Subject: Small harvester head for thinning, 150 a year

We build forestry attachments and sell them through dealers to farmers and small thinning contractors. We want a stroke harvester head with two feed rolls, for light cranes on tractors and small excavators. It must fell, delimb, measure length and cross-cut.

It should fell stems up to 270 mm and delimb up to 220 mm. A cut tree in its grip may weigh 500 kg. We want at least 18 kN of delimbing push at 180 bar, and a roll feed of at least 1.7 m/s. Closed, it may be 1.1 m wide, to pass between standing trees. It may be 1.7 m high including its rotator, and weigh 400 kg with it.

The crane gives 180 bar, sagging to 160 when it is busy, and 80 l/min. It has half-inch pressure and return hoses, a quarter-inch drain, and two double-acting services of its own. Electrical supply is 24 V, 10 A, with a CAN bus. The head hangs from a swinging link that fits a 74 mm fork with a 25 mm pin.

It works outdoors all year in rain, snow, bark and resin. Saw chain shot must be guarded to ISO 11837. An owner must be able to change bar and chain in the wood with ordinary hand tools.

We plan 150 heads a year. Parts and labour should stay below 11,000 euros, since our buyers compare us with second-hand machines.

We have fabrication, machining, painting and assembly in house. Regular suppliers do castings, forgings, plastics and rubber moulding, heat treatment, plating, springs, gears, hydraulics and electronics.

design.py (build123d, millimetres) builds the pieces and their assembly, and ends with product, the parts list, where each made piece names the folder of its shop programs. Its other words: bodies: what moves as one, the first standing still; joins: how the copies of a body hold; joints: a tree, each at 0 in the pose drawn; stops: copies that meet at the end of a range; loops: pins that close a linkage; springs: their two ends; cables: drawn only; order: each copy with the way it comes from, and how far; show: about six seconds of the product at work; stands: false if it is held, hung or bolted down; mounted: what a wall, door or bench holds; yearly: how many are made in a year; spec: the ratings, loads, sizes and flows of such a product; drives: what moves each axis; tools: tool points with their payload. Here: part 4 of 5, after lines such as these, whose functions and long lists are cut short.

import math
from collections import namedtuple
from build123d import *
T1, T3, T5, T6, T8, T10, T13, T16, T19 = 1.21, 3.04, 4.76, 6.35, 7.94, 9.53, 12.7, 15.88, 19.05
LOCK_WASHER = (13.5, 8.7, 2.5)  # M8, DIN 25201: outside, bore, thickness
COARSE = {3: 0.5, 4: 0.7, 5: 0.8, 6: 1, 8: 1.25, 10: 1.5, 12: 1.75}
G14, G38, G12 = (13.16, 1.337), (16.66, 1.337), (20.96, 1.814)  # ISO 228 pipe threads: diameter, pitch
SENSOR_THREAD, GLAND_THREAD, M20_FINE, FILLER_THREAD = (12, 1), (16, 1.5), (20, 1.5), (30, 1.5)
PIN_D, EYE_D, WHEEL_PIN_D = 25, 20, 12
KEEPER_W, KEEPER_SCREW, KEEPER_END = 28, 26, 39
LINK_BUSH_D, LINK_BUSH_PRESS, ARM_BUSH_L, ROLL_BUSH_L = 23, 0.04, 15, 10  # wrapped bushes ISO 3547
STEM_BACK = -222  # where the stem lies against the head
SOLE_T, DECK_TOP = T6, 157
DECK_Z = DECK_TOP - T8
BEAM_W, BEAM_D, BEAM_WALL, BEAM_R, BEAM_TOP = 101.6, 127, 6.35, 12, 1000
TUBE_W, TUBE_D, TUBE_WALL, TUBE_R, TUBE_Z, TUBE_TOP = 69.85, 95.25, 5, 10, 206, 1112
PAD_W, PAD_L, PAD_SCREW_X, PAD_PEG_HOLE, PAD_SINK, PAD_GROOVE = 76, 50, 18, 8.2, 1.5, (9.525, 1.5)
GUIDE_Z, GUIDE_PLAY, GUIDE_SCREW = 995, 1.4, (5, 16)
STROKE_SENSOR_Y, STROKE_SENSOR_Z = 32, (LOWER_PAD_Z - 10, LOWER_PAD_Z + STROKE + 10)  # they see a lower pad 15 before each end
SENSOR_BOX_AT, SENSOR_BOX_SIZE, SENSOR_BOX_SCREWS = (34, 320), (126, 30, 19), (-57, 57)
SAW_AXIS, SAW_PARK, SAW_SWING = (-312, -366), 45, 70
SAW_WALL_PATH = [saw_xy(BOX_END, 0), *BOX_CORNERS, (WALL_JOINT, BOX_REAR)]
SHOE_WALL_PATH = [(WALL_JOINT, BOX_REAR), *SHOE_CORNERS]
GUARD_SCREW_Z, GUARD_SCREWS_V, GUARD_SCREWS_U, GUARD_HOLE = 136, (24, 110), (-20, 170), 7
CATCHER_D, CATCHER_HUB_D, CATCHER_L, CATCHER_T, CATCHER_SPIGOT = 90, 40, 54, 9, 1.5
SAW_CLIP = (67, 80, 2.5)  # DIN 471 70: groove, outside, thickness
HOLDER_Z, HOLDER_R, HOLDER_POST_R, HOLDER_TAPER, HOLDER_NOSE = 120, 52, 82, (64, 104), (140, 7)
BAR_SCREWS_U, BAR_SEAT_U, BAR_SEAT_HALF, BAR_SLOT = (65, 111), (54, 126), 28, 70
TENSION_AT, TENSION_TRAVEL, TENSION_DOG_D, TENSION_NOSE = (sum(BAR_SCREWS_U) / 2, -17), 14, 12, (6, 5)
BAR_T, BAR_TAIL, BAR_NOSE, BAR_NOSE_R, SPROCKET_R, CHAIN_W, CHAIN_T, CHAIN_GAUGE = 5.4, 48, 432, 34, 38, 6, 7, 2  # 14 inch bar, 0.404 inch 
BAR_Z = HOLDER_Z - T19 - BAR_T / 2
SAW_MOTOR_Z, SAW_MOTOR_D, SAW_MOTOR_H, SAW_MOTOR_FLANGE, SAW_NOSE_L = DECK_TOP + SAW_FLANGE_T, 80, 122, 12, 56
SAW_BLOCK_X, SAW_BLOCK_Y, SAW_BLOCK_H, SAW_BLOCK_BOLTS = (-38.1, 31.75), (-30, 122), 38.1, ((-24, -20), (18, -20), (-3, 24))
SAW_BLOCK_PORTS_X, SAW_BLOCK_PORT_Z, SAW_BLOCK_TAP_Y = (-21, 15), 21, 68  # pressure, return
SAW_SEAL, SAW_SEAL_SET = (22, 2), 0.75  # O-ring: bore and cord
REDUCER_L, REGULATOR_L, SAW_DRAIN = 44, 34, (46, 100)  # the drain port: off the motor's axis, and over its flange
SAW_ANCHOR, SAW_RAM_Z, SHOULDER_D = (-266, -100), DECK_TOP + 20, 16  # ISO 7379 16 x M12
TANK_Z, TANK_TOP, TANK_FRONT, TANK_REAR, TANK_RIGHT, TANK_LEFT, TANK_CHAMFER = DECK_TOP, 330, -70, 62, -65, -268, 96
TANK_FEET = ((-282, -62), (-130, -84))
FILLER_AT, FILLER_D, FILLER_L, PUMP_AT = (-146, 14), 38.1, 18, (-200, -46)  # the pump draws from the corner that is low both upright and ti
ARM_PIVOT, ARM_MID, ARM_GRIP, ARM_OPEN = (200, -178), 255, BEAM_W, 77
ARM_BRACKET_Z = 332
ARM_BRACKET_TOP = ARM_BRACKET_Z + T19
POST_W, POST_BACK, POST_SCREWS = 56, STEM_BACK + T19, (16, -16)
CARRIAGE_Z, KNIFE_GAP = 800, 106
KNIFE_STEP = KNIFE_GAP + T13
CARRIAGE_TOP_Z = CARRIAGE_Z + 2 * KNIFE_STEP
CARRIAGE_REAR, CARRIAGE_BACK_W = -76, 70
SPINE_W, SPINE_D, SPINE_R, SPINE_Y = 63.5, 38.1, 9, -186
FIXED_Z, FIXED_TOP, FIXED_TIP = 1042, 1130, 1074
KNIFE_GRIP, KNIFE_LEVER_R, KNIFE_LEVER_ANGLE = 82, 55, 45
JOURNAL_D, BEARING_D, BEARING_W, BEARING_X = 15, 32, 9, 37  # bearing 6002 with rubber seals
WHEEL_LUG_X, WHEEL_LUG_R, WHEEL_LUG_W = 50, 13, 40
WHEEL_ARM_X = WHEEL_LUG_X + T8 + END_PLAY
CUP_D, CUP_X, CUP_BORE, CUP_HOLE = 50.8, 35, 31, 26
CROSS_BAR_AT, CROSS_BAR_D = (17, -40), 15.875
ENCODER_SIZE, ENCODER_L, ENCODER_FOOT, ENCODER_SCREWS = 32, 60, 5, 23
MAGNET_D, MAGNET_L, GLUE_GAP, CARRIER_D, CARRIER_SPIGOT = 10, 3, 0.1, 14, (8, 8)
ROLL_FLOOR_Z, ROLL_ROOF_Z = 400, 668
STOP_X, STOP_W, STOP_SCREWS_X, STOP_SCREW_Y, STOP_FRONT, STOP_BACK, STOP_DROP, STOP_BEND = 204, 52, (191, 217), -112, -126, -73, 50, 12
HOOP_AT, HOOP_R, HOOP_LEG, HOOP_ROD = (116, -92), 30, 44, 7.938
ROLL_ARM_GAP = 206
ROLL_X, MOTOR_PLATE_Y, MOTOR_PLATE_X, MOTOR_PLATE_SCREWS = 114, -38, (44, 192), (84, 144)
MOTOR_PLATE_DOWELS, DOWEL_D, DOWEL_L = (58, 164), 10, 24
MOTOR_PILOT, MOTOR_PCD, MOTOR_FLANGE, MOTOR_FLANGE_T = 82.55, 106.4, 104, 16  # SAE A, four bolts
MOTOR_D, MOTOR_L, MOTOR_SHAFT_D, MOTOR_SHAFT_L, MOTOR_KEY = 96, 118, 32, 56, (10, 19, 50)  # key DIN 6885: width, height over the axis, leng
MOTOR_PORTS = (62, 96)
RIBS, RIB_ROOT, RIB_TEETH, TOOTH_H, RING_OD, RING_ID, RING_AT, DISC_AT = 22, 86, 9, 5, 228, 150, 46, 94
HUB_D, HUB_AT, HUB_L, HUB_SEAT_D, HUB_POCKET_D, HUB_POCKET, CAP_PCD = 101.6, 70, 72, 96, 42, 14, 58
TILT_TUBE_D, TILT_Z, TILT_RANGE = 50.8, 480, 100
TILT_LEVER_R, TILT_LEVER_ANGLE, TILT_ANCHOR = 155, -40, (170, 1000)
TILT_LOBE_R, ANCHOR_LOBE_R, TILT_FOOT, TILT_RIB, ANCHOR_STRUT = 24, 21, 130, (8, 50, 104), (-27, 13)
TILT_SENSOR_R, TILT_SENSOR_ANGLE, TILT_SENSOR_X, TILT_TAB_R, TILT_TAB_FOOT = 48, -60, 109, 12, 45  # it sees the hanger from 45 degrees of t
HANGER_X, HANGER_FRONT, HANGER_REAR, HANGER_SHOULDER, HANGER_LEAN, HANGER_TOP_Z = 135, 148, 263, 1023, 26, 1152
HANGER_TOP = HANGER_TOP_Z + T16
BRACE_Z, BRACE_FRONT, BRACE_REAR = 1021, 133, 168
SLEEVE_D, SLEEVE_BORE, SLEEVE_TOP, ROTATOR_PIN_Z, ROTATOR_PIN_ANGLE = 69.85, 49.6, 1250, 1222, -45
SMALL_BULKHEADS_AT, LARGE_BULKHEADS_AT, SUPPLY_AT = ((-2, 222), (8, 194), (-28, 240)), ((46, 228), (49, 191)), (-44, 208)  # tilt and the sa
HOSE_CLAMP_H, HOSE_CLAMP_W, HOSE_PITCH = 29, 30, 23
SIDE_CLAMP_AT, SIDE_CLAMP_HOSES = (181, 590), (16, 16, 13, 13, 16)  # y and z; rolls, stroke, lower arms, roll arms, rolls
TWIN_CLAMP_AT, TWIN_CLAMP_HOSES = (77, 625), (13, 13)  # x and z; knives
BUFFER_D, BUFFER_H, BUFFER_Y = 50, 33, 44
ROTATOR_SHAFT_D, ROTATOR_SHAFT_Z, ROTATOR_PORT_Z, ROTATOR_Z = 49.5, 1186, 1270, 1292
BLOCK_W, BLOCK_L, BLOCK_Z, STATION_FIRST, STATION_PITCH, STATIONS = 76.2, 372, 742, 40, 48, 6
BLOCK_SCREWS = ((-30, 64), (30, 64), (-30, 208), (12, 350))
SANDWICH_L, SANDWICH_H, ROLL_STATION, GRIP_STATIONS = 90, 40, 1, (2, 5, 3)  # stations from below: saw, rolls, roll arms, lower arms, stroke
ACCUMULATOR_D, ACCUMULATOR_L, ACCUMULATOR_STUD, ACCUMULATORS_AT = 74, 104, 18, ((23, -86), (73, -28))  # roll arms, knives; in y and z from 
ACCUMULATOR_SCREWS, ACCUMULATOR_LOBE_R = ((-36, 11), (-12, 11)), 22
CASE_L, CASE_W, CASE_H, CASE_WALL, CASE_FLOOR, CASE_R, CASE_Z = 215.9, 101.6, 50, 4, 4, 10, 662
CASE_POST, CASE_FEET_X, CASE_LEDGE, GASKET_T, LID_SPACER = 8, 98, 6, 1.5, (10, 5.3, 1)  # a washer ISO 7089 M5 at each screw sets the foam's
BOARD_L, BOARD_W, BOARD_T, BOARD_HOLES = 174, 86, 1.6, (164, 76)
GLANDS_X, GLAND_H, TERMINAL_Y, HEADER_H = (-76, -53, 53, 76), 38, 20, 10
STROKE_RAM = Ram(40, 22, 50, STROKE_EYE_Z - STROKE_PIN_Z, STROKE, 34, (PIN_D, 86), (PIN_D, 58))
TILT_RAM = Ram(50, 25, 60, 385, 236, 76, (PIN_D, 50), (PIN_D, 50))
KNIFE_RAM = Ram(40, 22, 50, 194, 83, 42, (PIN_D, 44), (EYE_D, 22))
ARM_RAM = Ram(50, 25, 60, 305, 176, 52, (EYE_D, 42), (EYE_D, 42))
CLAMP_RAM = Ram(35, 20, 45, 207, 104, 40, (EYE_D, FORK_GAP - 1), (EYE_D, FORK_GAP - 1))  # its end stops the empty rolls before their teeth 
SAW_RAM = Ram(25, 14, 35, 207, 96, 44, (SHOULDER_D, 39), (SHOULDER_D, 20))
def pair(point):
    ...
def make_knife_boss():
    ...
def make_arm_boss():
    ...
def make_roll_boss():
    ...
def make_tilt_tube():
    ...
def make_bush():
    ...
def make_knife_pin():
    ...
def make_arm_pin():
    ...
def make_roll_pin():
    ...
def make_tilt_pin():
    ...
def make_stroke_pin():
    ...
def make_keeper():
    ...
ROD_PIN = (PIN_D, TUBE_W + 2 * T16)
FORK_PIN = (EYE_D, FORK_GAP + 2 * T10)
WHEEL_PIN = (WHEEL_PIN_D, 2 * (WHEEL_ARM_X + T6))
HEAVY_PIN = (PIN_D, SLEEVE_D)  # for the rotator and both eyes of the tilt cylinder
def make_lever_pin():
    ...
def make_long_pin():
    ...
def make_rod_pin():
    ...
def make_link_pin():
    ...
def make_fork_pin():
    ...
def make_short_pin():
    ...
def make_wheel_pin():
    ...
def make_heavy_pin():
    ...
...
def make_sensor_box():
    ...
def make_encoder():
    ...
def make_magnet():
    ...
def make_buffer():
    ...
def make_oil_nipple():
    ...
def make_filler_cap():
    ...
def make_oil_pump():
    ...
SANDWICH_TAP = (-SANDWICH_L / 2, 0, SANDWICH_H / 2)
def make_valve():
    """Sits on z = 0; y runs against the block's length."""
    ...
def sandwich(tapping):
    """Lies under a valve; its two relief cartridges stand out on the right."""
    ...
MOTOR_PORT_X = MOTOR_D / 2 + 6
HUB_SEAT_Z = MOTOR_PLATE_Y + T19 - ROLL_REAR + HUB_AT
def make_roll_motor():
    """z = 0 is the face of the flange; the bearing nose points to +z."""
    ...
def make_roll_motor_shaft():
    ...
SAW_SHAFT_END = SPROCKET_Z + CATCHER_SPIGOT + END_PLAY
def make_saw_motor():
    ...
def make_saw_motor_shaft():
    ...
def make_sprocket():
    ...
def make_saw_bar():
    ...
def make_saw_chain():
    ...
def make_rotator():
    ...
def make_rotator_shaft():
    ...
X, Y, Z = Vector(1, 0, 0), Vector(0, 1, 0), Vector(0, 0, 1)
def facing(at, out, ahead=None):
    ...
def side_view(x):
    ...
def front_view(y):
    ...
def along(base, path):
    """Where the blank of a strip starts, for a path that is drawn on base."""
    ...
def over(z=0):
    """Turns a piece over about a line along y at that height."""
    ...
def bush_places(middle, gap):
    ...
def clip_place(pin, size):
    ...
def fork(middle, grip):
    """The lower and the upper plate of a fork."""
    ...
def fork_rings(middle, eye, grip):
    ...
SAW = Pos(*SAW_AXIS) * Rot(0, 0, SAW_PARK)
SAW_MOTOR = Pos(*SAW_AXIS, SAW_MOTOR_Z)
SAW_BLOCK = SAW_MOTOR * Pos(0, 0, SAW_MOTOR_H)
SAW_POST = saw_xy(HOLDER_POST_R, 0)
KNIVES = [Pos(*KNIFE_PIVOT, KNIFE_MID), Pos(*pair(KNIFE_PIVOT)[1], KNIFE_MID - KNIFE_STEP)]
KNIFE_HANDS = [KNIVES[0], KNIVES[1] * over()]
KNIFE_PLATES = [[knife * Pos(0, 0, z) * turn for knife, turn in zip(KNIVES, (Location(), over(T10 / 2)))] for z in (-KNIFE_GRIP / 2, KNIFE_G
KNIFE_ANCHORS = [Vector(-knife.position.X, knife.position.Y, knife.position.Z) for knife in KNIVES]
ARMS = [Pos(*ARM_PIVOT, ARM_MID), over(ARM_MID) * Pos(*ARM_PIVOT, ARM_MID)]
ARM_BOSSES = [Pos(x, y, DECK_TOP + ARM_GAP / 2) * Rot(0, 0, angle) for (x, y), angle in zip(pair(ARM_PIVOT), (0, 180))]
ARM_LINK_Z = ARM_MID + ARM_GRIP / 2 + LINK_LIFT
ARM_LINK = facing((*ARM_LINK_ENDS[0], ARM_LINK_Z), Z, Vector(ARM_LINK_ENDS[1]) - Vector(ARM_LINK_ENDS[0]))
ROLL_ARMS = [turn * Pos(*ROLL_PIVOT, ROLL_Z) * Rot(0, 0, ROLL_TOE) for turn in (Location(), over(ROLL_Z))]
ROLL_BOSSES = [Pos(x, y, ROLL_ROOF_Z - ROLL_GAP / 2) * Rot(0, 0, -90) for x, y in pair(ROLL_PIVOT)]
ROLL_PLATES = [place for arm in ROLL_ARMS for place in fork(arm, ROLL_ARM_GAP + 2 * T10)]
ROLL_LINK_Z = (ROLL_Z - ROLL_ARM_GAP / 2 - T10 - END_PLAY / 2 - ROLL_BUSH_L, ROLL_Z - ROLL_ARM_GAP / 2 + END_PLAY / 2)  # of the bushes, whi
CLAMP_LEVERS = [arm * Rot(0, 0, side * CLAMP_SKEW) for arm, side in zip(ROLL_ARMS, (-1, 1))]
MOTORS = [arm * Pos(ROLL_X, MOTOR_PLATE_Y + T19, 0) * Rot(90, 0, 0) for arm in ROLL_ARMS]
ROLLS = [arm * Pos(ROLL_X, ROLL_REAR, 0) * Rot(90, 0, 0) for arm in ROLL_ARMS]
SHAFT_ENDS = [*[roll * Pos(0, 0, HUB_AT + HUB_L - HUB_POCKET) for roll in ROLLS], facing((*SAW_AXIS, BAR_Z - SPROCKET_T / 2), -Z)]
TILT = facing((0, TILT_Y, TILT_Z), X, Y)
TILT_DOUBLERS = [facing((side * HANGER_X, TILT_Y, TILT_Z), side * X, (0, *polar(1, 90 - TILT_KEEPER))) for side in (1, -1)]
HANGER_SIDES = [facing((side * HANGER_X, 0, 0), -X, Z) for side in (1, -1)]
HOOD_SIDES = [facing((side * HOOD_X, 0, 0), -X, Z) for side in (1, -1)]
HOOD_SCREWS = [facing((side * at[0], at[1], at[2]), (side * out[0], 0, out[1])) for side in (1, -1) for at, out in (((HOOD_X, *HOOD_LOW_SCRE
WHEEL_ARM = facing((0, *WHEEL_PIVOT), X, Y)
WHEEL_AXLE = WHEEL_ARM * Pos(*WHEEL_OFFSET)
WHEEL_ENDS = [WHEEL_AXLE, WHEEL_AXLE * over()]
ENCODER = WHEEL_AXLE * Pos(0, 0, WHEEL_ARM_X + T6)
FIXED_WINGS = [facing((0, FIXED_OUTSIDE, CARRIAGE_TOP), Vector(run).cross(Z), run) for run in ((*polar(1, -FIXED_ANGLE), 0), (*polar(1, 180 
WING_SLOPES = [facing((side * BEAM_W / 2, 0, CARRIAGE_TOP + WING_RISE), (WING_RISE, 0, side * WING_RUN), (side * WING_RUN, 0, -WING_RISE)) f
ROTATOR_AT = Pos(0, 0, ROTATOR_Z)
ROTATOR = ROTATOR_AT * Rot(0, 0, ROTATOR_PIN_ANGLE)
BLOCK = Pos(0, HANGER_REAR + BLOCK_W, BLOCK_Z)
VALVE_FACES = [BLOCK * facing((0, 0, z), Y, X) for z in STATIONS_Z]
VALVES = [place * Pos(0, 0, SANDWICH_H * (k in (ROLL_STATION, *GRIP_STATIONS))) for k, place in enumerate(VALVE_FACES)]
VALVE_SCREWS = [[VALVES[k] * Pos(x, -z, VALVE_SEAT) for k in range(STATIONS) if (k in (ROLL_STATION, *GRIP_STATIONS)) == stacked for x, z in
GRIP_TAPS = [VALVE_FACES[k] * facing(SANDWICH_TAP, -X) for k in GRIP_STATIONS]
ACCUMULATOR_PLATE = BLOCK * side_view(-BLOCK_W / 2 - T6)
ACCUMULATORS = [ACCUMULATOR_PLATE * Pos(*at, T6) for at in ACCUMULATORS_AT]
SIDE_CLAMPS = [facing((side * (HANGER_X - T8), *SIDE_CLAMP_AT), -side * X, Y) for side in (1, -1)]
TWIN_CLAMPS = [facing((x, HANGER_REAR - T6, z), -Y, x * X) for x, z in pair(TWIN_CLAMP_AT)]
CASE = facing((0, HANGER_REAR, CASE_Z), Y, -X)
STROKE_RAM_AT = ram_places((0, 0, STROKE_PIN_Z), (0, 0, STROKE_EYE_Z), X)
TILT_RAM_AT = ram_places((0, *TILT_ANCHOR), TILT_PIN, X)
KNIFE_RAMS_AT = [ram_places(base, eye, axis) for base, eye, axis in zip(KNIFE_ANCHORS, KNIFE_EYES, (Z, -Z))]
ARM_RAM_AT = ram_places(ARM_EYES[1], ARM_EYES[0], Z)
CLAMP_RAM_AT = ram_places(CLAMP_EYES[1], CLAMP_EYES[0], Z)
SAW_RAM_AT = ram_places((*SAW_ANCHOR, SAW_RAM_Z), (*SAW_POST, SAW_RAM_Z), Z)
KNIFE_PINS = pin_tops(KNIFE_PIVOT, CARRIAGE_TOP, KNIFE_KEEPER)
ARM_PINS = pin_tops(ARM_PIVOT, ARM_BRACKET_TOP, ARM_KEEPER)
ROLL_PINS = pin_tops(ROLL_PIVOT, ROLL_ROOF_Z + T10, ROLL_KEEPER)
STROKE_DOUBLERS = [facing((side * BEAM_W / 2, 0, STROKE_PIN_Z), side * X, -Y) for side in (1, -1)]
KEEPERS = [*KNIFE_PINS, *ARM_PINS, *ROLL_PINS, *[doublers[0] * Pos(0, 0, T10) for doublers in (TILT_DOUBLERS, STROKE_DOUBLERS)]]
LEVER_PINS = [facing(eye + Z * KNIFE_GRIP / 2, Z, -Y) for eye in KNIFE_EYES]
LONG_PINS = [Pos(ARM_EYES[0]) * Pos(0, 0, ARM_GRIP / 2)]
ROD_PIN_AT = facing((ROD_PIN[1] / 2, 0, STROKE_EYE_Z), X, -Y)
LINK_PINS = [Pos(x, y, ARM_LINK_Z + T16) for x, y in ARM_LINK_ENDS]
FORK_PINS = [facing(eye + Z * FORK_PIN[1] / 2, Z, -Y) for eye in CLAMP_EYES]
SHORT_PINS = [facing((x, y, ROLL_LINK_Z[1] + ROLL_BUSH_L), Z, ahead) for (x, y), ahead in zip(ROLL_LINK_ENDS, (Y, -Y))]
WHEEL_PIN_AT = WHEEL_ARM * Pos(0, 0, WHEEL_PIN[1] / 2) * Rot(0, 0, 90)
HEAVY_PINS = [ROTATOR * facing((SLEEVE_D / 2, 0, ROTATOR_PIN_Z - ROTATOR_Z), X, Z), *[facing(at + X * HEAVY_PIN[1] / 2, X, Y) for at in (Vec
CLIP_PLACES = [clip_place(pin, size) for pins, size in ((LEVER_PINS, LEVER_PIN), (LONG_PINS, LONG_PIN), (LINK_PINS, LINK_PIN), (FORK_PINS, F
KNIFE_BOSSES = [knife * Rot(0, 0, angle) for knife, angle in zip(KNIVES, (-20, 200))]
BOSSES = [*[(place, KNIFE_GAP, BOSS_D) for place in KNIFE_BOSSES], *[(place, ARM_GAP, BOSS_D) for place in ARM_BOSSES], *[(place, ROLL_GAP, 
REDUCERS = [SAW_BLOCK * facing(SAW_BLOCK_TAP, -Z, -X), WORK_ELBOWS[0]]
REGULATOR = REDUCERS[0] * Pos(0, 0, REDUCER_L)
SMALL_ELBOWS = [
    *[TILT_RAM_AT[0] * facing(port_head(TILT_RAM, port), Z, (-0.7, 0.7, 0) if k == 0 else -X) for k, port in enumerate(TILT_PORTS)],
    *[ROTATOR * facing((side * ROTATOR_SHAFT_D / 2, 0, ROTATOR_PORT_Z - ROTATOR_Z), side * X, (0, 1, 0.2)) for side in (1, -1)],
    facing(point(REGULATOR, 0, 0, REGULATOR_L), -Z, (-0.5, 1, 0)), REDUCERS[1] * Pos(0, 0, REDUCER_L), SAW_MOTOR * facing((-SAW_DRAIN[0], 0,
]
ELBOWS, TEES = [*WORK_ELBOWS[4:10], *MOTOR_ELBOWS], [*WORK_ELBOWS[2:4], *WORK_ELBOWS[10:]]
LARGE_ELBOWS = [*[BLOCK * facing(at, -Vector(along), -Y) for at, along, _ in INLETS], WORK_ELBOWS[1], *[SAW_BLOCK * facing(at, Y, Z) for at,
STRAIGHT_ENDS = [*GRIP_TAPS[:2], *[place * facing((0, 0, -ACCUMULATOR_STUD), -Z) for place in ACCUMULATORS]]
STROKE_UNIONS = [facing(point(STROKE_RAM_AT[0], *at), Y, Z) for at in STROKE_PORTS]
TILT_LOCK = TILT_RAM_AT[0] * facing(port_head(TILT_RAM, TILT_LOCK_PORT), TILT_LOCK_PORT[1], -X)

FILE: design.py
SENSOR_BOX = facing((BEAM_W / 2, *SENSOR_BOX_AT), X, Z)
SENSORS = [*[facing((BEAM_W / 2, STROKE_SENSOR_Y, z), X) for z in STROKE_SENSOR_Z], Pos(*SAW_SENSOR, DECK_TOP), TILT * facing((*TILT_SENSOR, TILT_SENSOR_X), -Z)]
HOLDER, BAR_SEAT = SAW * Pos(0, 0, HOLDER_Z), SAW * Pos(0, 0, HOLDER_Z - T19)
OIL_NIPPLE = HOLDER * facing(OIL_INLET, -Y)
NIPPLES = [*[middle * facing((outside / 2, 0, 0), X) for middle, _, outside in BOSSES], *[face.location for face in GREASED_FACES], HOLDER * facing(SAW_GREASE, -Y)]
UPPER_SHIMS, LOWER_SHIMS = [face.location * Pos(0, 0, -BEAM_WALL) * over() for face in UPPER_FACES], [face.location for face in LOWER_FACES]
LOCKED = Pos(0, 0, LOCK_WASHER[2])
KEEPER_SEATS = [place * Pos(KEEPER_SCREW, 0, T5) for place in KEEPERS]
STOP_SEATS = [Pos(x, y, ROLL_ROOF_Z + T10) for x, y in STOP_SCREWS]
SHAFT_SEATS = [place * Pos(0, 0, high) for place, high in zip(SHAFT_ENDS, (T5, T5, CATCHER_L))]
TANK_SEATS = [Pos(x, y, TANK_Z + T5) for x, y in TANK_FEET]
GLANDS = [*[CASE * facing((x, CASE_W / 2, GLAND_H), Y, X) for x in GLANDS_X], Pos(*SUPPLY_AT, HANGER_TOP)]

if __name__ == "__main__":
    bush, keeper, clip, nipple = make_bush(), make_keeper(), circlip(EYE_D), make_grease_nipple()
    rib, ear_ring, spacer, valve = make_roll_rib(), make_ear_ring(), make_spacer(), make_valve()
    m8x12, m8x16, m8x20, valve_screw, stack_screw = hex_bolt(8, 12), hex_bolt(8, 16), hex_bolt(8, 20), socket_screw(5, 30), socket_screw(5, 70)
    elbow, small_elbow, large_elbow, comb = hose_elbow(G38), hose_elbow(G14), hose_elbow(G12), make_jaw_comb()
    assembly = Compound(children=[
        ROTATOR_AT * make_rotator(),  # Rotator-1
        ROTATOR * make_rotator_shaft(),  # Rotator shaft-1
        *[place * make_heavy_pin() for place in HEAVY_PINS],  # Heavy pin
        *[place * circlip(PIN_D) for place in (*[clip_place(pin, HEAVY_PIN) for pin in HEAVY_PINS], clip_place(ROD_PIN_AT, ROD_PIN))],  # Heavy clip
        Pos(0, 0, HANGER_TOP_Z) * make_hanger_top(),  # Hanger top-1
        Pos(0, 0, HANGER_TOP) * Rot(0, 0, ROTATOR_PIN_ANGLE) * make_sleeve(),  # Sleeve-1
        side_view(-T13 / 2) * Pos(SLEEVE_D / 2, HANGER_TOP) * make_gusset(),  # Gusset-1
        HANGER_SIDES[0] * make_right_hanger_side(),  # Right hanger side-1
        HANGER_SIDES[1] * make_left_hanger_side(),  # Left hanger side-1
        front_view(HANGER_REAR) * make_hanger_back(),  # Hanger back-1
        *[place * make_anchor_lug() for place in fork(side_view(0) * Pos(*TILT_ANCHOR), HEAVY_PIN[1])],  # Anchor lug
        Pos(0, 0, BRACE_Z) * make_hanger_brace(),  # Hanger brace-1
        *[place * make_tilt_doubler() for place in TILT_DOUBLERS],  # Tilt doubler
        facing((0, BUFFER_Y, HANGER_TOP_Z), -Z) * make_buffer(),  # Buffer-1
        HOOD_SIDES[0] * make_right_hood_side(),  # Right hood side-1
        HOOD_SIDES[1] * make_left_hood_side(),  # Left hood side-1
        along(side_view(0), HOOD_PATH) * make_hood_back(),  # Hood back-1
        *[place * m8x12 for place in HOOD_SCREWS],  # Hood screw
        BLOCK * make_valve_block(),  # Valve block-1
        *[facing((x, HANGER_REAR - T6, BLOCK_Z + z), -Y) * m8x16 for x, z in BLOCK_SCREWS],  # Block screw
        *[place * valve for place in VALVES],  # Valve
        *[place * valve_screw for place in VALVE_SCREWS[0]],  # Valve screw
        *[place * stack_screw for place in VALVE_SCREWS[1]],  # Stack screw
        *[VALVE_FACES[k] * sandwich(True) for k in GRIP_STATIONS],  # Grip valve
        VALVE_FACES[ROLL_STATION] * sandwich(False),  # Cross relief-1
        GRIP_TAPS[2] * socket_screw(G14[0], 10, (18, 3, 6)),  # Small plug-1
        ACCUMULATOR_PLATE * make_accumulator_plate(),  # Accumulator plate-1
        *[ACCUMULATOR_PLATE * facing((*at, 0), -Z) * m8x20 for at in ACCUMULATOR_SCREWS],  # Accumulator screw
        *[place * make_accumulator() for place in ACCUMULATORS],  # Accumulator
        *[place * facing((0, 0, -T6), -Z) * nut(M20_FINE[0], 30, 10) for place in ACCUMULATORS],  # Accumulator nut
        *[place * straight_end(G14, STRAIGHT_L) for place in STRAIGHT_ENDS],  # Straight end
        *[BLOCK * facing(at, -Vector(inward)) * make_port_plug() for at, inward in GALLERY_ENDS],  # Port plug
        *[place * small_elbow for place in SMALL_ELBOWS],  # Small elbow
        *[place * elbow for place in ELBOWS],  # Elbow
        *[place * hose_elbow(G38, 2) for place in TEES],  # Tee
        *[place * large_elbow for place in LARGE_ELBOWS],  # Large elbow
        *[facing((*at, HANGER_TOP_Z), -Z, Y) * straight_end(G14, BULKHEAD_TAIL, BULKHEAD_L) for at in SMALL_BULKHEADS_AT],  # Small bulkhead
        *[Pos(*at, HANGER_TOP) * nut(G14[0], HOSE_ENDS[G14][0], LOCK_NUT_H) for at in SMALL_BULKHEADS_AT],  # Small lock nut
        *[Pos(*at, HANGER_TOP + SWIVEL_Z) * swivel_end(G14) for at in SMALL_BULKHEADS_AT],  # Small swivel
        *[facing((*at, HANGER_TOP_Z), -Z, Y) * straight_end(G12, BULKHEAD_TAIL, BULKHEAD_L) for at in LARGE_BULKHEADS_AT],  # Large bulkhead
        *[Pos(*at, HANGER_TOP) * nut(G12[0], HOSE_ENDS[G12][0], LOCK_NUT_H) for at in LARGE_BULKHEADS_AT],  # Large lock nut
        *[Pos(*at, HANGER_TOP + SWIVEL_Z) * swivel_end(G12) for at in LARGE_BULKHEADS_AT],  # Large swivel
        *[place * hose_clamp(SIDE_CLAMP_HOSES) for place in SIDE_CLAMPS],  # Hose clamp
        *[place * hose_clamp(TWIN_CLAMP_HOSES) for place in TWIN_CLAMPS],  # Twin clamp
        *[place * Pos(x, 0, HOSE_CLAMP_H) * socket_screw(5, 35) for places, hoses in ((SIDE_CLAMPS, SIDE_CLAMP_HOSES), (TWIN_CLAMPS, TWIN_CLAMP_HOSES)) for place in places for x in clamp_screws(hoses)],  # Clamp screw
        CASE * make_controller_case(),  # Controller case-1
        CASE * Pos(0, 0, BOARD_Z) * make_board(),  # Board-1
        *[CASE * Pos(x, y, BOARD_Z + BOARD_T) * socket_screw(3, 6) for x, y in BOARD_SCREWS],  # Board screw
        CASE * Pos(0, 0, CASE_H) * make_lid_gasket(),  # Lid gasket-1
        *[CASE * Pos(x, y, CASE_H) * ring(*LID_SPACER) for x, y in CASE_SCREWS],  # Lid spacer
        CASE * Pos(0, 0, CASE_H + LID_SPACER[2]) * make_controller_lid(),  # Controller lid-1
        *[CASE * Pos(x, y, CASE_H + LID_SPACER[2] + T5) * socket_screw(4, 16) for x, y in CASE_SCREWS],  # Lid screw
        *[CASE * facing((x, y, -T6), -Z) * hex_bolt(6, 16) for x, y in CASE_FEET],  # Case screw
        *[place * make_gland() for place in GLANDS],  # Gland
        TILT_RAM_AT[0] * make_tilt_barrel(),  # Tilt barrel-1
        TILT_LOCK * make_tilt_lock(),  # Tilt lock-1
        TILT_RAM_AT[1] * ram_rod(TILT_RAM),  # Tilt rod-1
        make_sole(),  # Sole-1

        along(Pos(0, 0, SOLE_T), SAW_WALL_PATH) * make_saw_wall(),  # Saw wall-1
        along(Pos(0, 0, SOLE_T), SHOE_WALL_PATH) * make_shoe_wall(),  # Shoe wall-1
        Pos(0, 0, DECK_Z) * make_deck(),  # Deck-1
        make_beam(),  # Beam-1
        *[face.location * make_mouth_doubler() for face in UPPER_FACES[1::2]],  # Mouth doubler
        *[place * make_stroke_doubler() for place in STROKE_DOUBLERS],  # Stroke doubler
        Pos(0, 0, ARM_BRACKET_Z) * make_arm_bracket(),  # Arm bracket-1
        *[side_view(x) * make_arm_web() for x in (BEAM_W / 2 - BEAM_R - T8, BEAM_R - BEAM_W / 2)],  # Arm web
        front_view(POST_BACK) * Pos(0, DECK_TOP) * make_post(),  # Post-1
        *[Pos(x, y, ARM_BRACKET_TOP) * hex_bolt(8, 30) for x, y in POST_HOLES],  # Bracket screw
        *[facing((x, y, DECK_Z), -Z) * m8x20 for x, y in POST_HOLES],  # Post screw
        Pos(0, 0, ROLL_FLOOR_Z) * make_roll_floor(),  # Roll floor-1
        Pos(0, 0, ROLL_ROOF_Z) * make_roll_roof(),  # Roll roof-1
        *[Pos(x, y, ROLL_ROOF_Z + T10 + HOOP_ROD / 2) * make_hose_guide() for x, y in pair(HOOP_AT)],  # Hose guide
        *[front_view(STEM_BACK + T8) * Pos(0, ROLL_FLOOR_Z + T10) * turn * make_stem_rail() for turn in (Location(), over(T8 / 2))],  # Stem rail
        *[along(side_view(side * STOP_X) * Pos(0, ROLL_ROOF_Z), STOP_PATH) * make_arm_stop() for side in (1, -1)],  # Arm stop
        *[seat * LOCKED * m8x20 for seat in STOP_SEATS],  # Stop screw
        TILT * make_tilt_tube(),  # Tilt tube-1
        *[place * make_tilt_lever() for place in fork(TILT, HEAVY_PIN[1])],  # Tilt lever
        Pos(0, 0, TILT_Z - TILT_FOOT - T13) * make_tilt_rib(),  # Tilt rib-1
        TILT * Pos(0, 0, TILT_SENSOR_X) * make_sensor_tab(),  # Sensor tab-1
        SENSORS[3] * sensor(SENSOR_REACH[3]),  # Tilt sensor-1
        *[place * make_pad_shim() for place in (*UPPER_SHIMS, *LOWER_SHIMS)],  # Pad shim
        *[place * Pos(0, 0, T1) * make_upper_pad() for place in UPPER_SHIMS],  # Upper pad
        *[face.location * Pos(at) * button_screw(8, 12) for face in UPPER_FACES for at in PAD_SCREWS],  # Pad screw
        *[place * sensor(SENSOR_REACH[0]) for place in SENSORS[:2]],  # Stroke sensor
        SENSORS[2] * sensor(SENSOR_REACH[2]),  # Saw sensor-1
        SENSOR_BOX * make_sensor_box(),  # Sensor box-1
        *[SENSOR_BOX * Pos(x, 0, SENSOR_BOX_SIZE[2]) * socket_screw(4, 25) for x in SENSOR_BOX_SCREWS],  # Box screw
        STROKE_RAM_AT[0] * make_stroke_barrel(),  # Stroke barrel-1
        STROKE_RAM_AT[1] * ram_rod(STROKE_RAM),  # Stroke rod-1
        *[place * straight_end(G38, STRAIGHT_L, neck=UNION_NECK) for place in STROKE_UNIONS],  # Stroke union
        Pos(0, 0, GUIDE_Z) * make_guide_collar(),  # Guide collar-1
        *[facing((0, side * (STROKE_RAM.outside / 2 + GUIDE_SCREW[1]), GUIDE_Z + T10 / 2), side * Y) * set_screw(*GUIDE_SCREW) for side in (1, -1)],  # Guide screw
        make_slide_tube(),  # Slide tube-1
        *[place * Pos(0, 0, T1) * make_lower_pad() for place in LOWER_SHIMS],  # Lower pad
        *[place * Pos(*at, T1 + T8 - PAD_SINK) * sunk_screw(12) for place in LOWER_SHIMS for at in PAD_SCREWS],  # Slide screw
        *[side_view(x) * make_cheek() for x in (TUBE_W / 2, -TUBE_W / 2 - T16)],  # Cheek
        along(side_view(0), CAP_PATH) * make_carriage_cap(),  # Carriage cap-1
        *[place * Pos(0, 0, z) * make_carriage_wing() for place, z in zip(WING_SLOPES, (0, -T6))],  # Carriage wing
        Pos(0, 0, CARRIAGE_TOP_Z) * make_carriage_top(),  # Carriage top-1
        *[Pos(0, 0, CARRIAGE_Z + k * KNIFE_STEP) * make_carriage_plate() for k in (1, 0)],  # Carriage plate
        *[Pos(0, SPINE_Y, CARRIAGE_Z + T13 + k * KNIFE_STEP) * make_spine() for k in (1, 0)],  # Spine
        front_view(CARRIAGE_REAR) * Pos(0, CARRIAGE_Z) * make_carriage_back(),  # Carriage back-1
        along(Pos(0, 0, FIXED_Z), FIXED_PATH) * make_fixed_knife(),  # Fixed knife-1
        *[place * Pos(0, 0, z) * make_knife_backing() for place, z in zip(FIXED_WINGS, (-T10, 0))],  # Knife backing
        *[place * make_knife_boss() for place in KNIFE_BOSSES],  # Knife boss
        *[place * make_knife_plate() for place in KNIFE_PLATES[0]],  # Knife plate
        *[place * make_knife_ear() for place in KNIFE_PLATES[1]],  # Knife ear
        KNIVES[0] * Pos(0, 0, -KNIFE_GRIP / 2) * make_right_blade(),  # Right blade-1
        KNIVES[1] * Pos(0, 0, -KNIFE_GRIP / 2) * make_left_blade(),  # Left blade-1
        KNIVES[0] * Pos(0, 0, T10 - KNIFE_GRIP / 2) * make_right_knife_back(),  # Right knife back-1
        KNIVES[1] * Pos(0, 0, T10 - KNIFE_GRIP / 2) * make_left_knife_back(),  # Left knife back-1
        *[place * ear_ring for hands, eye, grip in ((KNIFE_HANDS, KNIFE_EYE, KNIFE_GRIP), (ARMS, ARM_EYE, ARM_GRIP)) for hand in hands for place in fork_rings(hand, eye, grip)],  # Ear ring
        *[at[0] * ram_barrel(KNIFE_RAM, KNIFE_PORTS) for at in KNIFE_RAMS_AT],  # Knife barrel
        *[at[1] * ram_rod(KNIFE_RAM) for at in KNIFE_RAMS_AT],  # Knife rod
        *[Pos(at) * Pos(0, 0, z) * spacer for at in KNIFE_ANCHORS for z in (-KNIFE_GAP / 2, KNIFE_GAP / 2 - SPACER_L)],  # Spacer
        *[WHEEL_ARM * Pos(0, 0, z) * make_wheel_lug() for z in (WHEEL_LUG_X, -WHEEL_LUG_X - T8)],  # Wheel lug
        *[WHEEL_ARM * Pos(0, 0, z) * make_wheel_arm() for z in (WHEEL_ARM_X, -WHEEL_ARM_X - T6)],  # Wheel arm
        *[end * Pos(0, 0, CUP_X) * make_bearing_cup() for end in WHEEL_ENDS],  # Bearing cup
        *[end * Pos(0, 0, BEARING_X) * ring(BEARING_D, 21, BEARING_W) for end in WHEEL_ENDS],  # Outer race
        *[end * Pos(0, 0, BEARING_X) * ring(20.4, JOURNAL_D, BEARING_W) for end in WHEEL_ENDS],  # Inner race
        WHEEL_AXLE * make_measuring_wheel(),  # Measuring wheel-1
        WHEEL_AXLE * Pos(0, 0, JOURNAL_END) * make_magnet_carrier(),  # Magnet carrier-1
        WHEEL_AXLE * Pos(0, 0, JOURNAL_END + CARRIER_L - MAGNET_L) * make_magnet(),  # Magnet-1
        WHEEL_ARM * Pos(*CROSS_BAR_AT) * make_cross_bar(),  # Cross bar-1
        *[WHEEL_ARM * Pos(*CROSS_BAR_AT) * turn * Pos(0, 0, WHEEL_ARM_X + T6) * m8x16 for turn in (Location(), over())],  # Bar screw
        WHEEL_ARM * make_wheel_spring(),  # Wheel spring-1
        WHEEL_PIN_AT * make_wheel_pin(),  # Wheel pin-1
        *[clip_place(end, WHEEL_PIN) * circlip(WHEEL_PIN_D) for end in (WHEEL_PIN_AT, WHEEL_PIN_AT * Pos(0, 0, -WHEEL_PIN[1]) * Rot(180, 0, 0))],  # Wheel clip
        ENCODER * make_encoder(),  # Encoder-1
        *[ENCODER * Pos(0, y, ENCODER_FOOT) * socket_screw(4, 10) for y in (ENCODER_SCREWS, -ENCODER_SCREWS)],  # Encoder screw
        *[place * make_arm_boss() for place in ARM_BOSSES],  # Arm boss
        *[fork(arm, ARM_GRIP)[0] * make_arm_plate() for arm in ARMS],  # Arm plate
        *[fork(arm, ARM_GRIP)[1] * make_arm_ear() for arm in ARMS],  # Arm ear
        *[fork(arm, ARM_GRIP)[0] * make_jaw() for arm in ARMS],  # Jaw
        *[fork(arm, ARM_GRIP)[0] * Pos(0, 0, z) * comb for arm in ARMS for z in COMBS_Z],  # Jaw comb
        *[fork(arm, ARM_GRIP)[0] * Pos(0, 0, T10) * make_arm_back() for arm in ARMS],  # Arm back
        ARM_LINK * make_arm_link(),  # Arm link-1
        *[Pos(*end, ARM_LINK_Z + (T16 - ARM_BUSH_L) / 2) * link_bush(ARM_BUSH_L) for end in ARM_LINK_ENDS],  # Arm link bush
        ARM_RAM_AT[0] * ram_barrel(ARM_RAM, ARM_PORTS),  # Arm barrel-1
        ARM_RAM_AT[1] * ram_rod(ARM_RAM),  # Arm rod-1
        *[place * make_roll_boss() for place in ROLL_BOSSES],  # Roll boss
        *[place * make_roll_arm_plate() for place in ROLL_PLATES],  # Roll arm plate
        *[place * make_clamp_ear() for lever in CLAMP_LEVERS for place in fork(lever, FORK_PIN[1])],  # Clamp ear
        *[facing((*ROLL_LINK_ENDS[0], z + (ROLL_BUSH_L - T10) / 2), Z, Vector(ROLL_LINK_ENDS[1]) - Vector(ROLL_LINK_ENDS[0])) * make_roll_link() for z in ROLL_LINK_Z],  # Roll link
        *[Pos(*end, z) * link_bush(ROLL_BUSH_L) for z in ROLL_LINK_Z for end in ROLL_LINK_ENDS],  # Roll link bush
        CLAMP_RAM_AT[0] * ram_barrel(CLAMP_RAM, CLAMP_PORTS),  # Clamp barrel-1
        CLAMP_RAM_AT[1] * ram_rod(CLAMP_RAM),  # Clamp rod-1
        *[motor * make_motor_plate() for motor in MOTORS],  # Motor plate
        *[arm * facing((x, MOTOR_PLATE_MID, side * (ROLL_ARM_GAP / 2 + T10)), side * Z) * hex_bolt(10, 25) for arm in ROLL_ARMS for side in (1, -1) for x in MOTOR_PLATE_SCREWS],  # Plate screw
        *[arm * facing((x, MOTOR_PLATE_MID, side * (ROLL_ARM_GAP / 2 + T10)), -side * Z) * make_dowel() for arm in ROLL_ARMS for side in (1, -1) for x in MOTOR_PLATE_DOWELS],  # Plate dowel
        *[along(arm * front_view(0), STRAP_PATH) * make_port_guard() for arm in ROLL_ARMS],  # Port guard
        *[motor * make_roll_motor() for motor in MOTORS],  # Roll motor
        *[motor * make_roll_motor_shaft() for motor in MOTORS],  # Roll motor shaft
        *[motor * Pos(x, y, T19) * socket_screw(12, 35) for motor in MOTORS for x, y in MOTOR_BOLTS],  # Motor screw
        *[roll * Pos(0, 0, HUB_AT) * make_roll_hub() for roll in ROLLS],  # Roll hub
        *[roll * Pos(0, 0, DISC_AT) * make_roll_disc() for roll in ROLLS],  # Roll disc
        *[roll * Pos(0, 0, RING_AT) * make_roll_ring() for roll in ROLLS],  # Roll ring
        *[roll * Rot(0, 0, 360 / RIBS * k) * facing((0, -T5 / 2, 0), Y, Z) * rib for roll in ROLLS for k in range(RIBS)],  # Roll rib
        *[roll * Pos(0, 0, RIB_END) * make_roll_end() for roll in ROLLS],  # Roll end
        *[place * make_shaft_washer() for place in SHAFT_ENDS[:2]],  # Shaft washer
        *[seat * LOCKED * m8x20 for seat in SHAFT_SEATS[:2]],  # Shaft screw
        *[roll * Pos(0, 0, HUB_AT + HUB_L) * make_roll_cap() for roll in ROLLS],  # Roll cap
        *[roll * Pos(x, y, HUB_AT + HUB_L + T3) * socket_screw(8, 12) for roll in ROLLS for x, y in CAP_SCREWS],  # Cap screw
        Pos(*SAW_AXIS, DECK_TOP) * make_saw_hub(),  # Saw hub-1
        SAW_MOTOR * make_saw_motor(),  # Saw motor-1
        SAW_MOTOR * make_saw_motor_shaft(),  # Saw motor shaft-1
        *[SAW_MOTOR * Pos(x, y, SAW_MOTOR_FLANGE) * socket_screw(8, 30) for x, y in SAW_BOLTS],  # Saw motor screw
        SAW_BLOCK * make_saw_block(),  # Saw block-1
        *[SAW_BLOCK * Pos(x, 0, SAW_SEAL_DEEP / 2) * o_ring(*SAW_SEAL) for x in SAW_BLOCK_PORTS_X],  # Port seal
        REGULATOR * line_valve(22, REGULATOR_L),  # Flow regulator-1
        *[place * line_valve(27, REDUCER_L, 28) for place in REDUCERS],  # Reducing valve
        *[SAW_BLOCK * Pos(x, y, SAW_BLOCK_H) * hex_bolt(8, 50) for x, y in SAW_BLOCK_BOLTS],  # Saw block screw
        HOLDER * make_bar_holder(),  # Bar holder-1
        SAW * Pos(0, 0, HOLDER_Z + T19) * make_saw_bush(),  # Saw bush-1
        SAW * Pos(0, 0, DECK_TOP + SAW_CLIP_Z - 0.05) * ring(SAW_CLIP[1], SAW_CLIP[0], SAW_CLIP[2], 8),  # Saw circlip-1
        BAR_SEAT * make_bar_seat(),  # Bar seat-1
        BAR_SEAT * Pos(*TENSION_AT) * make_tension_dog(),  # Tension dog-1
        BAR_SEAT * facing(TENSION_SCREW, X, Y) * hex_bolt(6, 50),  # Tension screw-1
        SAW * Pos(0, 0, BAR_Z) * make_saw_bar(),  # Saw bar-1
        SAW * Pos(0, 0, BAR_Z) * make_saw_chain(),  # Saw chain-1
        SAW * Pos(0, 0, BAR_Z - BAR_T / 2 - T6) * make_bar_clamp(),  # Bar clamp-1
        *[SAW * facing((u, 0, BAR_Z - BAR_T / 2 - T6), -Z) * hex_bolt(10, 45) for u in BAR_SCREWS_U],  # Bar bolt
        Pos(*SAW_AXIS, BAR_Z) * make_sprocket(),  # Sprocket-1
        SHAFT_ENDS[2] * make_chain_catcher(),  # Chain catcher-1
        SHAFT_SEATS[2] * LOCKED * hex_bolt(8, 70),  # Catcher screw-1
        OIL_NIPPLE * make_oil_nipple(),  # Oil nipple-1
        Pos(*DOG_HOLES[0], DECK_Z) * make_limiter_dog(),  # Limiter dog-1
        Pos(*DOG_HOLES[0], DECK_TOP) * hex_bolt(10, 20),  # Dog screw-1
        SAW_RAM_AT[0] * ram_barrel(SAW_RAM, SAW_RAM_PORTS),  # Saw barrel-1
        SAW_RAM_AT[1] * ram_rod(SAW_RAM),  # Saw rod-1
        Pos(*SAW_ANCHOR, DECK_TOP) * shoulder_screw(40),  # Anchor screw-1
        facing((*SAW_ANCHOR, DECK_Z), -Z) * nut(12, 18, 6),  # Anchor nut-1
        Pos(*SAW_POST, HOLDER_Z + T19) * shoulder_screw(50),  # Swing screw-1
        along(SAW * front_view(0), GUARD_PATH) * make_saw_guard(),  # Saw guard-1
        SAW * front_view(GUARD_V + T3) * make_guard_back(),  # Guard back-1
        *[SAW * facing(at, out) * button_screw(6, 10) for at, out in (*[((GUARD_U, v, GUARD_SCREW_Z), -X) for v in GUARD_SCREWS_V], *[((u, GUARD_V + T3, GUARD_SCREW_Z), Y) for u in GUARD_SCREWS_U])],  # Guard screw
        Pos(0, 0, TANK_Z) * make_tank_floor(),  # Tank floor-1
        along(Pos(0, 0, TANK_Z + T5), TANK_BACK_PATH) * make_tank_back(),  # Tank back-1
        along(Pos(0, 0, TANK_Z + T5), TANK_FRONT_PATH) * make_tank_front(),  # Tank front-1
        Pos(0, 0, TANK_TOP - T3) * make_tank_lid(),  # Tank lid-1
        *[Pos(*at, TANK_TOP - T3) * make_tank_neck() for at in (FILLER_AT, PUMP_AT)],  # Tank neck
        Pos(*FILLER_AT, TANK_TOP - T3 + FILLER_L) * make_filler_cap(),  # Filler cap-1
        Pos(*PUMP_AT, TANK_TOP - T3 + FILLER_L) * make_oil_pump(),  # Oil pump-1
        *[seat * LOCKED * m8x16 for seat in TANK_SEATS],  # Tank screw
        *[place * bush for middle, gap, _ in BOSSES for place in bush_places(middle, gap)],  # Bush
        *[place * nipple for place in NIPPLES],  # Grease nipple
        *[place * make_knife_pin() for place in KNIFE_PINS],  # Knife pin
        *[place * make_arm_pin() for place in ARM_PINS],  # Arm pin
        *[place * make_roll_pin() for place in ROLL_PINS],  # Roll pin
        KEEPERS[6] * make_tilt_pin(),  # Tilt pin-1
        KEEPERS[7] * make_stroke_pin(),  # Stroke pin-1
        ROD_PIN_AT * make_rod_pin(),  # Rod pin-1
        *[place * keeper for place in KEEPERS],  # Keeper
        *[seat * LOCKED * m8x16 for seat in KEEPER_SEATS],  # Keeper screw
        *[seat * ring(*LOCK_WASHER) for seat in (*KEEPER_SEATS, *STOP_SEATS, *SHAFT_SEATS, *TANK_SEATS)],  # Lock washer
        *[place * make_lever_pin() for place in LEVER_PINS],  # Lever pin
        *[place * make_long_pin() for place in LONG_PINS],  # Long pin
        *[place * make_link_pin() for place in LINK_PINS],  # Link pin
        *[place * make_fork_pin() for place in FORK_PINS],  # Fork pin
        *[place * make_short_pin() for place in SHORT_PINS],  # Short pin
        *[place * clip for place in CLIP_PLACES],  # Clip
    ])


# ================================================================ product
GREY, YELLOW, ZINC, BLACK = "#3b3e45 paint", "#f2b410 paint", "zinc steel", "black paint"
S355, S235, WEAR, PIN_STEEL = "structural steel S355", "mild steel S235", "wear steel 450 HB", "alloy steel 42CrMo4"
ALUMINIUM, BRONZE, FOAM = "aluminium 6061-T6", "phosphor bronze", "foam"
MADE = {
    (S355, GREY): "Hanger top, Sleeve, Gusset, Right hanger side, Left hanger side, Hanger back, Hanger brace, Anchor lug, Tilt doubler, Sole, Saw wall, Shoe wall, Deck, Beam, Mouth doubler, Stroke doubler, Arm bracket, Arm web, "
                  "Roll floor, Roll roof, Stem rail, Tilt tube, Tilt lever, Tilt rib, Sensor tab, Slide tube, Cheek, Carriage cap, Carriage wing, Carriage top, Spine, Carriage back, Wheel lug, Arm link, Roll boss, "
                  "Roll arm plate, Clamp ear, Roll link, Motor plate",
    (S235, GREY): "Arm stop, Port guard, Hose guide",
    (WEAR, GREY): "Carriage plate, Post",
    (S355, YELLOW): "Knife backing, Knife boss, Right knife back, Left knife back, Ear ring, Arm boss, Arm ear",
    (S235, YELLOW): "Right hood side, Left hood side, Hood back, Saw guard, Guard back, Tank floor, Tank back, Tank front, Tank lid, Tank neck",
    (WEAR, YELLOW): "Fixed knife, Right blade, Left blade, Knife plate, Knife ear, Arm plate, Jaw, Jaw comb, Arm back",
    (S355, ZINC): "Keeper, Spacer, Wheel arm, Bearing cup, Cross bar, Roll hub, Roll disc, Roll ring, Roll end, Roll cap, Shaft washer, Bar holder, Bar seat, Bar clamp, Chain catcher, Limiter dog, Saw block, Accumulator plate",
    (S235, ZINC): "Pad shim",
    (WEAR, ZINC): "Roll rib",
    (PIN_STEEL, ZINC): "Knife pin, Arm pin, Roll pin, Tilt pin, Stroke pin, Rod pin, Lever pin, Long pin, Link pin, Fork pin, Short pin, Wheel pin, Heavy pin, Saw hub, Measuring wheel, Tension dog",
    (BRONZE, BRONZE): "Bush, Saw bush, Upper pad, Lower pad, Guide collar",
    (ALUMINIUM, "aluminium"): "Valve block, Controller case, Controller lid, Magnet carrier",
    ("stainless spring steel 301", "stainless steel"): "Wheel spring",
    (FOAM, "black rubber"): "Lid gasket",  # closed-cell EPDM
    ("FR4", "green plastic"): "Board",
}

# Screws are of class 10.9; those without a lock washer go in with thread-locking compound
STANDARD = {
    "ISO4017 M6x16": "Case screw", "ISO4017 M6x50": "Tension screw", "ISO4017 M8x12": "Hood screw", "ISO4017 M8x16": "Block screw, Bar screw, Tank screw, Keeper screw",
    "ISO4017 M8x20": "Post screw, Shaft screw, Stop screw, Accumulator screw", "ISO4017 M8x30": "Bracket screw", "ISO4017 M8x50": "Saw block screw", "ISO4017 M8x70": "Catcher screw",
    "ISO4017 M10x20": "Dog screw", "ISO4017 M10x25": "Plate screw", "ISO4017 M10x45": "Bar bolt", "ISO4026 M5x16": "Guide screw",
    "ISO4762 M3x6": "Board screw", "ISO4762 M4x10": "Encoder screw", "ISO4762 M4x16": "Lid screw", "ISO4762 M4x25": "Box screw", "ISO4762 M5x30": "Valve screw", "ISO4762 M5x35": "Clamp screw",
    "ISO4762 M5x70": "Stack screw", "ISO4762 M8x12": "Cap screw", "ISO4762 M8x30": "Saw motor screw", "ISO4762 M12x35": "Motor screw", "ISO7380 M6x10": "Guard screw", "ISO7380 M8x12": "Pad screw",
    "ISO10642 M6x12": "Slide screw", "ISO4035 M12": "Anchor nut", "ISO4035 M20x1.5": "Accumulator nut", "ISO7089 M5": "Lid spacer", "ISO2338 10x24": "Plate dowel",
    "BEARING 6002": "Outer race, Inner race", "GLAND M16": "Gland", "DIN6799 9": "Wheel clip", "ORING 22x2": "Port seal",
}


def thread(male, size, at, along, length):
    diameter, pitch = size if isinstance(size, tuple) else (size, COARSE[size])
    return {"male": male, "d": diameter, "pitch": pitch, "from": list(at), "to": list(Vector(at) + Vector(along) * length)}


def unit(name, grams, finish=ZINC, material="steel", threads=(), **more):
    return {"bought": name, "grams": grams, "finish": finish, "material": material, **({"threads": list(threads)} if threads else {}), **more}


def screws_in(size, length):
    return [thread(True, size, (0, 0, 0), -Z, length)]


def ram_pieces(name, ram, barrel_grams, rod_grams, ports=(), rod_finish="blackened steel", extras=""):
    title = f"double-acting hydraulic cylinder {ram.bore}/{ram.rod} x {ram.stroke}, 250 bar, with self-lubricating bushes in its eyes{extras}"
    return {f"{name} barrel": unit(title, barrel_grams, "#2b2d31 paint", threads=ports), f"{name} rod": unit(title, rod_grams, rod_finish)}


ROTATOR_NAME, ROLL_MOTOR_NAME, SAW_MOTOR_NAME = "hydraulic rotator (vane motor) 3 t, 700 N m, shaft 50", "orbital hydraulic wheel motor 250 cm3, shaft 32", "hydraulic saw motor 10 cm3, one way, with case drain and anti-cavitation valve"
PIECES = {
    **{name: {"folder": name.lower().replace(" ", "_"), "material": material, "finish": finish} for (material, finish), names in MADE.items() for name in names.split(", ")},
    **{name: {"bought": size, **({"finish": "blackened steel"} if name == "Cap screw" else {})} for size, names in STANDARD.items() for name in names.split(", ")},
    **ram_pieces("Stroke", STROKE_RAM, 6200, 3000, [thread(False, G38, at, Y, STROKE_PORT_L) for at in STROKE_PORTS], "chrome", " and 20 mm cushions at both ends"),
    **ram_pieces("Tilt", TILT_RAM, 4600, 2000, [*[thread(False, G14, port_head(TILT_RAM, port), -port[1], 12) for port in TILT_PORTS],
                                                thread(False, M20_FINE, port_head(TILT_RAM, TILT_LOCK_PORT), -TILT_LOCK_PORT[1], 24)], "chrome"),
    **ram_pieces("Knife", KNIFE_RAM, 1600, 700), **ram_pieces("Arm", ARM_RAM, 3000, 1400), **ram_pieces("Clamp", CLAMP_RAM, 1400, 700), **ram_pieces("Saw", SAW_RAM, 900, 350),
    "Rotator": unit(ROTATOR_NAME, 12500, BLACK),
    "Rotator shaft": unit(ROTATOR_NAME, 5000, BLACK, threads=[thread(False, G14, (side * ROTATOR_SHAFT_D / 2, 0, ROTATOR_PORT_Z - ROTATOR_Z), -side * X, 13) for side in (1, -1)]),
    "Roll motor": unit(ROLL_MOTOR_NAME, 9000, BLACK, threads=[*[thread(False, 12, (x, y, 0), -Z, MOTOR_FLANGE_T) for x, y in MOTOR_BOLTS], *[thread(False, G38, (MOTOR_PORT_X, 0, -z), -X, 13) for z in MOTOR_PORTS]]),
    "Roll motor shaft": unit(ROLL_MOTOR_NAME, 1700, "steel", threads=[thread(False, 8, (0, 0, HUB_SEAT_Z + MOTOR_SHAFT_L), -Z, 20)]),
    "Saw motor": unit(SAW_MOTOR_NAME, 5200, BLACK, threads=[*[thread(False, 8, (x, y, SAW_MOTOR_H), -Z, 16) for x, y in SAW_BLOCK_BOLTS], thread(False, G14, (-SAW_DRAIN[0], 0, SAW_DRAIN[1]), X, 13)]),
    "Saw motor shaft": unit(SAW_MOTOR_NAME, 1100, "steel", threads=[thread(False, 8, (0, 0, SAW_SHAFT_END), Z, 18)]),
    "Sprocket": unit("rim drive sprocket, 11 teeth, 0.404 inch", 330, "steel"),
    "Saw bar": unit("harvester guide bar 14 inch, gauge 2.0", 1150, "#1552a8 paint"),
    "Saw chain": unit("harvester saw chain 0.404 inch, gauge 2.0", 380, "blackened steel"),
    "Valve": unit("4/3 solenoid valve ISO 4401-03, closed centre, 80 l/min, with port seals, two coils 24 V 30 W with plugs", 1900, "#27405e paint"),
    # A grip valve's check keeps a clamp's oil in it when the gallery's pressure falls; the accumulators then let knives and rolls follow the stem, and the reliefs let them yield to a knot.
    "Grip valve": unit("sandwich valve ISO 4401-03: check in P, reliefs 210 bar from A and B to T, G1/4 tapping on A", 1250, threads=[thread(False, G14, SANDWICH_TAP, X, 13)]),
    "Cross relief": unit("sandwich valve ISO 4401-03: cross-line reliefs 200 bar between A and B", 1200),
    "Accumulator": unit("diaphragm accumulator 0.16 l, 250 bar, charged to 80 bar, M20 x 1.5 with G1/4 port", 1000, BLACK,
                        threads=[*screws_in(M20_FINE, ACCUMULATOR_STUD), thread(False, G14, (0, 0, -ACCUMULATOR_STUD), Z, 13)]),
    "Tilt lock": unit("2/2 solenoid poppet cartridge M20 x 1.5, normally closed, free in reverse, coil 24 V 20 W with plug", 380, "black plastic", threads=screws_in(M20_FINE, 20)),
    "Flow regulator": unit("in-line pressure-compensated flow regulator G1/4, 1.8 l/min in either direction", 110, threads=[*screws_in(G14, 10), thread(False, G14, (0, 0, REGULATOR_L), -Z, 13)]),
    "Reducing valve": unit("in-line pressure-reducing valve G1/4, 20 to 100 bar, free in reverse", 220, threads=[*screws_in(G14, 10), thread(False, G14, (0, 0, REDUCER_L), -Z, 13)]),
    "Lock washer": unit("wedge-lock washer DIN 25201 M8, glued pair", 1.5),
    "Oil nipple": unit("push-in fitting M6 for 6 mm tube", 6, "nickel", "brass", screws_in(6, 6)),
    "Magnet": unit("diametric magnet 10 x 3", 2, "nickel"),
    # Elbows and tees are banjos; hollow bolt, seals and ferrule are drawn as one with them
    "Small elbow": unit("hose end, banjo G1/4", 70, threads=screws_in(G14, 10)),
    "Elbow": unit("hose end, banjo G3/8", 110, threads=screws_in(G38, 10)),
    "Tee": unit("double banjo G3/8 with two hose ends", 190, threads=screws_in(G38, 10)),
    "Large elbow": unit("hose or pipe end, banjo G1/2", 160, threads=screws_in(G12, 10)),
    "Straight end": unit("hose end, straight male G1/4", 50, threads=screws_in(G14, 10)),
    "Stroke union": unit("hose end, long straight male G3/8", 110, threads=screws_in(G38, 10)),
    # A bulkhead end is part of the line under the hanger's top plate; it passes up through the plate, and takes a lock nut and the swivel nut of the crane's hose
    **{name: piece for word, size, title, grams in (("Small", G14, "G1/4", 1), ("Large", G12, "G1/2", 2)) for name, piece in (
        (f"{word} bulkhead", unit(f"hose or pipe end, bulkhead male {title}", 65 * grams, threads=screws_in(size, BULKHEAD_L))),
        (f"{word} lock nut", unit(f"bulkhead lock nut {title}", 10 * grams, threads=[thread(False, size, (0, 0, 0), Z, LOCK_NUT_H)])),
        (f"{word} swivel", unit(f"hose end, straight swivel nut {title}", 70 * grams, threads=[thread(False, size, (0, 0, 0), Z, SWIVEL_GRIP + 1)])))},
    "Hose clamp": unit("hose clamp for five hoses, 13 and 16 mm", 70, "#1f6f4a plastic", "PP"),
    "Twin clamp": unit("twin hose clamp DIN 3015-3, 13 mm", 30, "#1f6f4a plastic", "PP"),
    "Arm link bush": unit("wrapped bush ISO 3547 20 x 23 x 15, steel-backed, self-lubricating", 11, "steel"),
    "Roll link bush": unit("wrapped bush ISO 3547 20 x 23 x 10, steel-backed, self-lubricating", 7, "steel"),
    "Sensor box": unit("sealed distribution box 24 V, six M12 sockets", 150, "black plastic", "PBT-GF30"),
    "Small plug": unit("plug G1/4 with captive seal", 15, threads=screws_in(G14, 10)),
    "Port plug": unit("plug G1/2 with captive seal", 45, threads=screws_in(G12, 12)),
    "Grease nipple": unit("grease nipple DIN 71412 M6", 3, threads=screws_in(6, 5)),
    "Anchor screw": unit("shoulder screw ISO 7379 16 x 40 M12", 110, threads=screws_in(12, 18)),
    "Swing screw": unit("shoulder screw ISO 7379 16 x 50 M12", 125, threads=screws_in(12, 18)),
    "Clip": unit("circlip DIN 471 20", 1.3, "blackened steel", "spring steel", flexible=True),
    "Heavy clip": unit("circlip DIN 471 25", 1.9, "blackened steel", "spring steel", flexible=True),
    "Saw circlip": unit("circlip DIN 471 70", 22, "blackened steel", "spring steel", flexible=True),
    **{name: unit(f"inductive sensor M12 x 1, flush, all steel, 24 V, 4 mm range{target}, with lock nut", 30, "steel", threads=screws_in(SENSOR_THREAD, reach))
       for name, reach, target in zip(("Stroke sensor", "Saw sensor", "Tilt sensor"), SENSOR_REACH[1:], (" on bronze too (factor 1)", "", ""))},
    "Encoder": unit("on-axis magnetic encoder, 24 V, two channels", 220, ZINC, "aluminium"),
    "Buffer": unit("rubber buffer 50 x 33 with stud M10", 110, "black rubber", threads=screws_in(10, 14)),
    "Filler cap": unit("filler cap M30 x 1.5 with breather valve", 25, "yellow plastic", "PA6", screws_in(FILLER_THREAD, 12)),
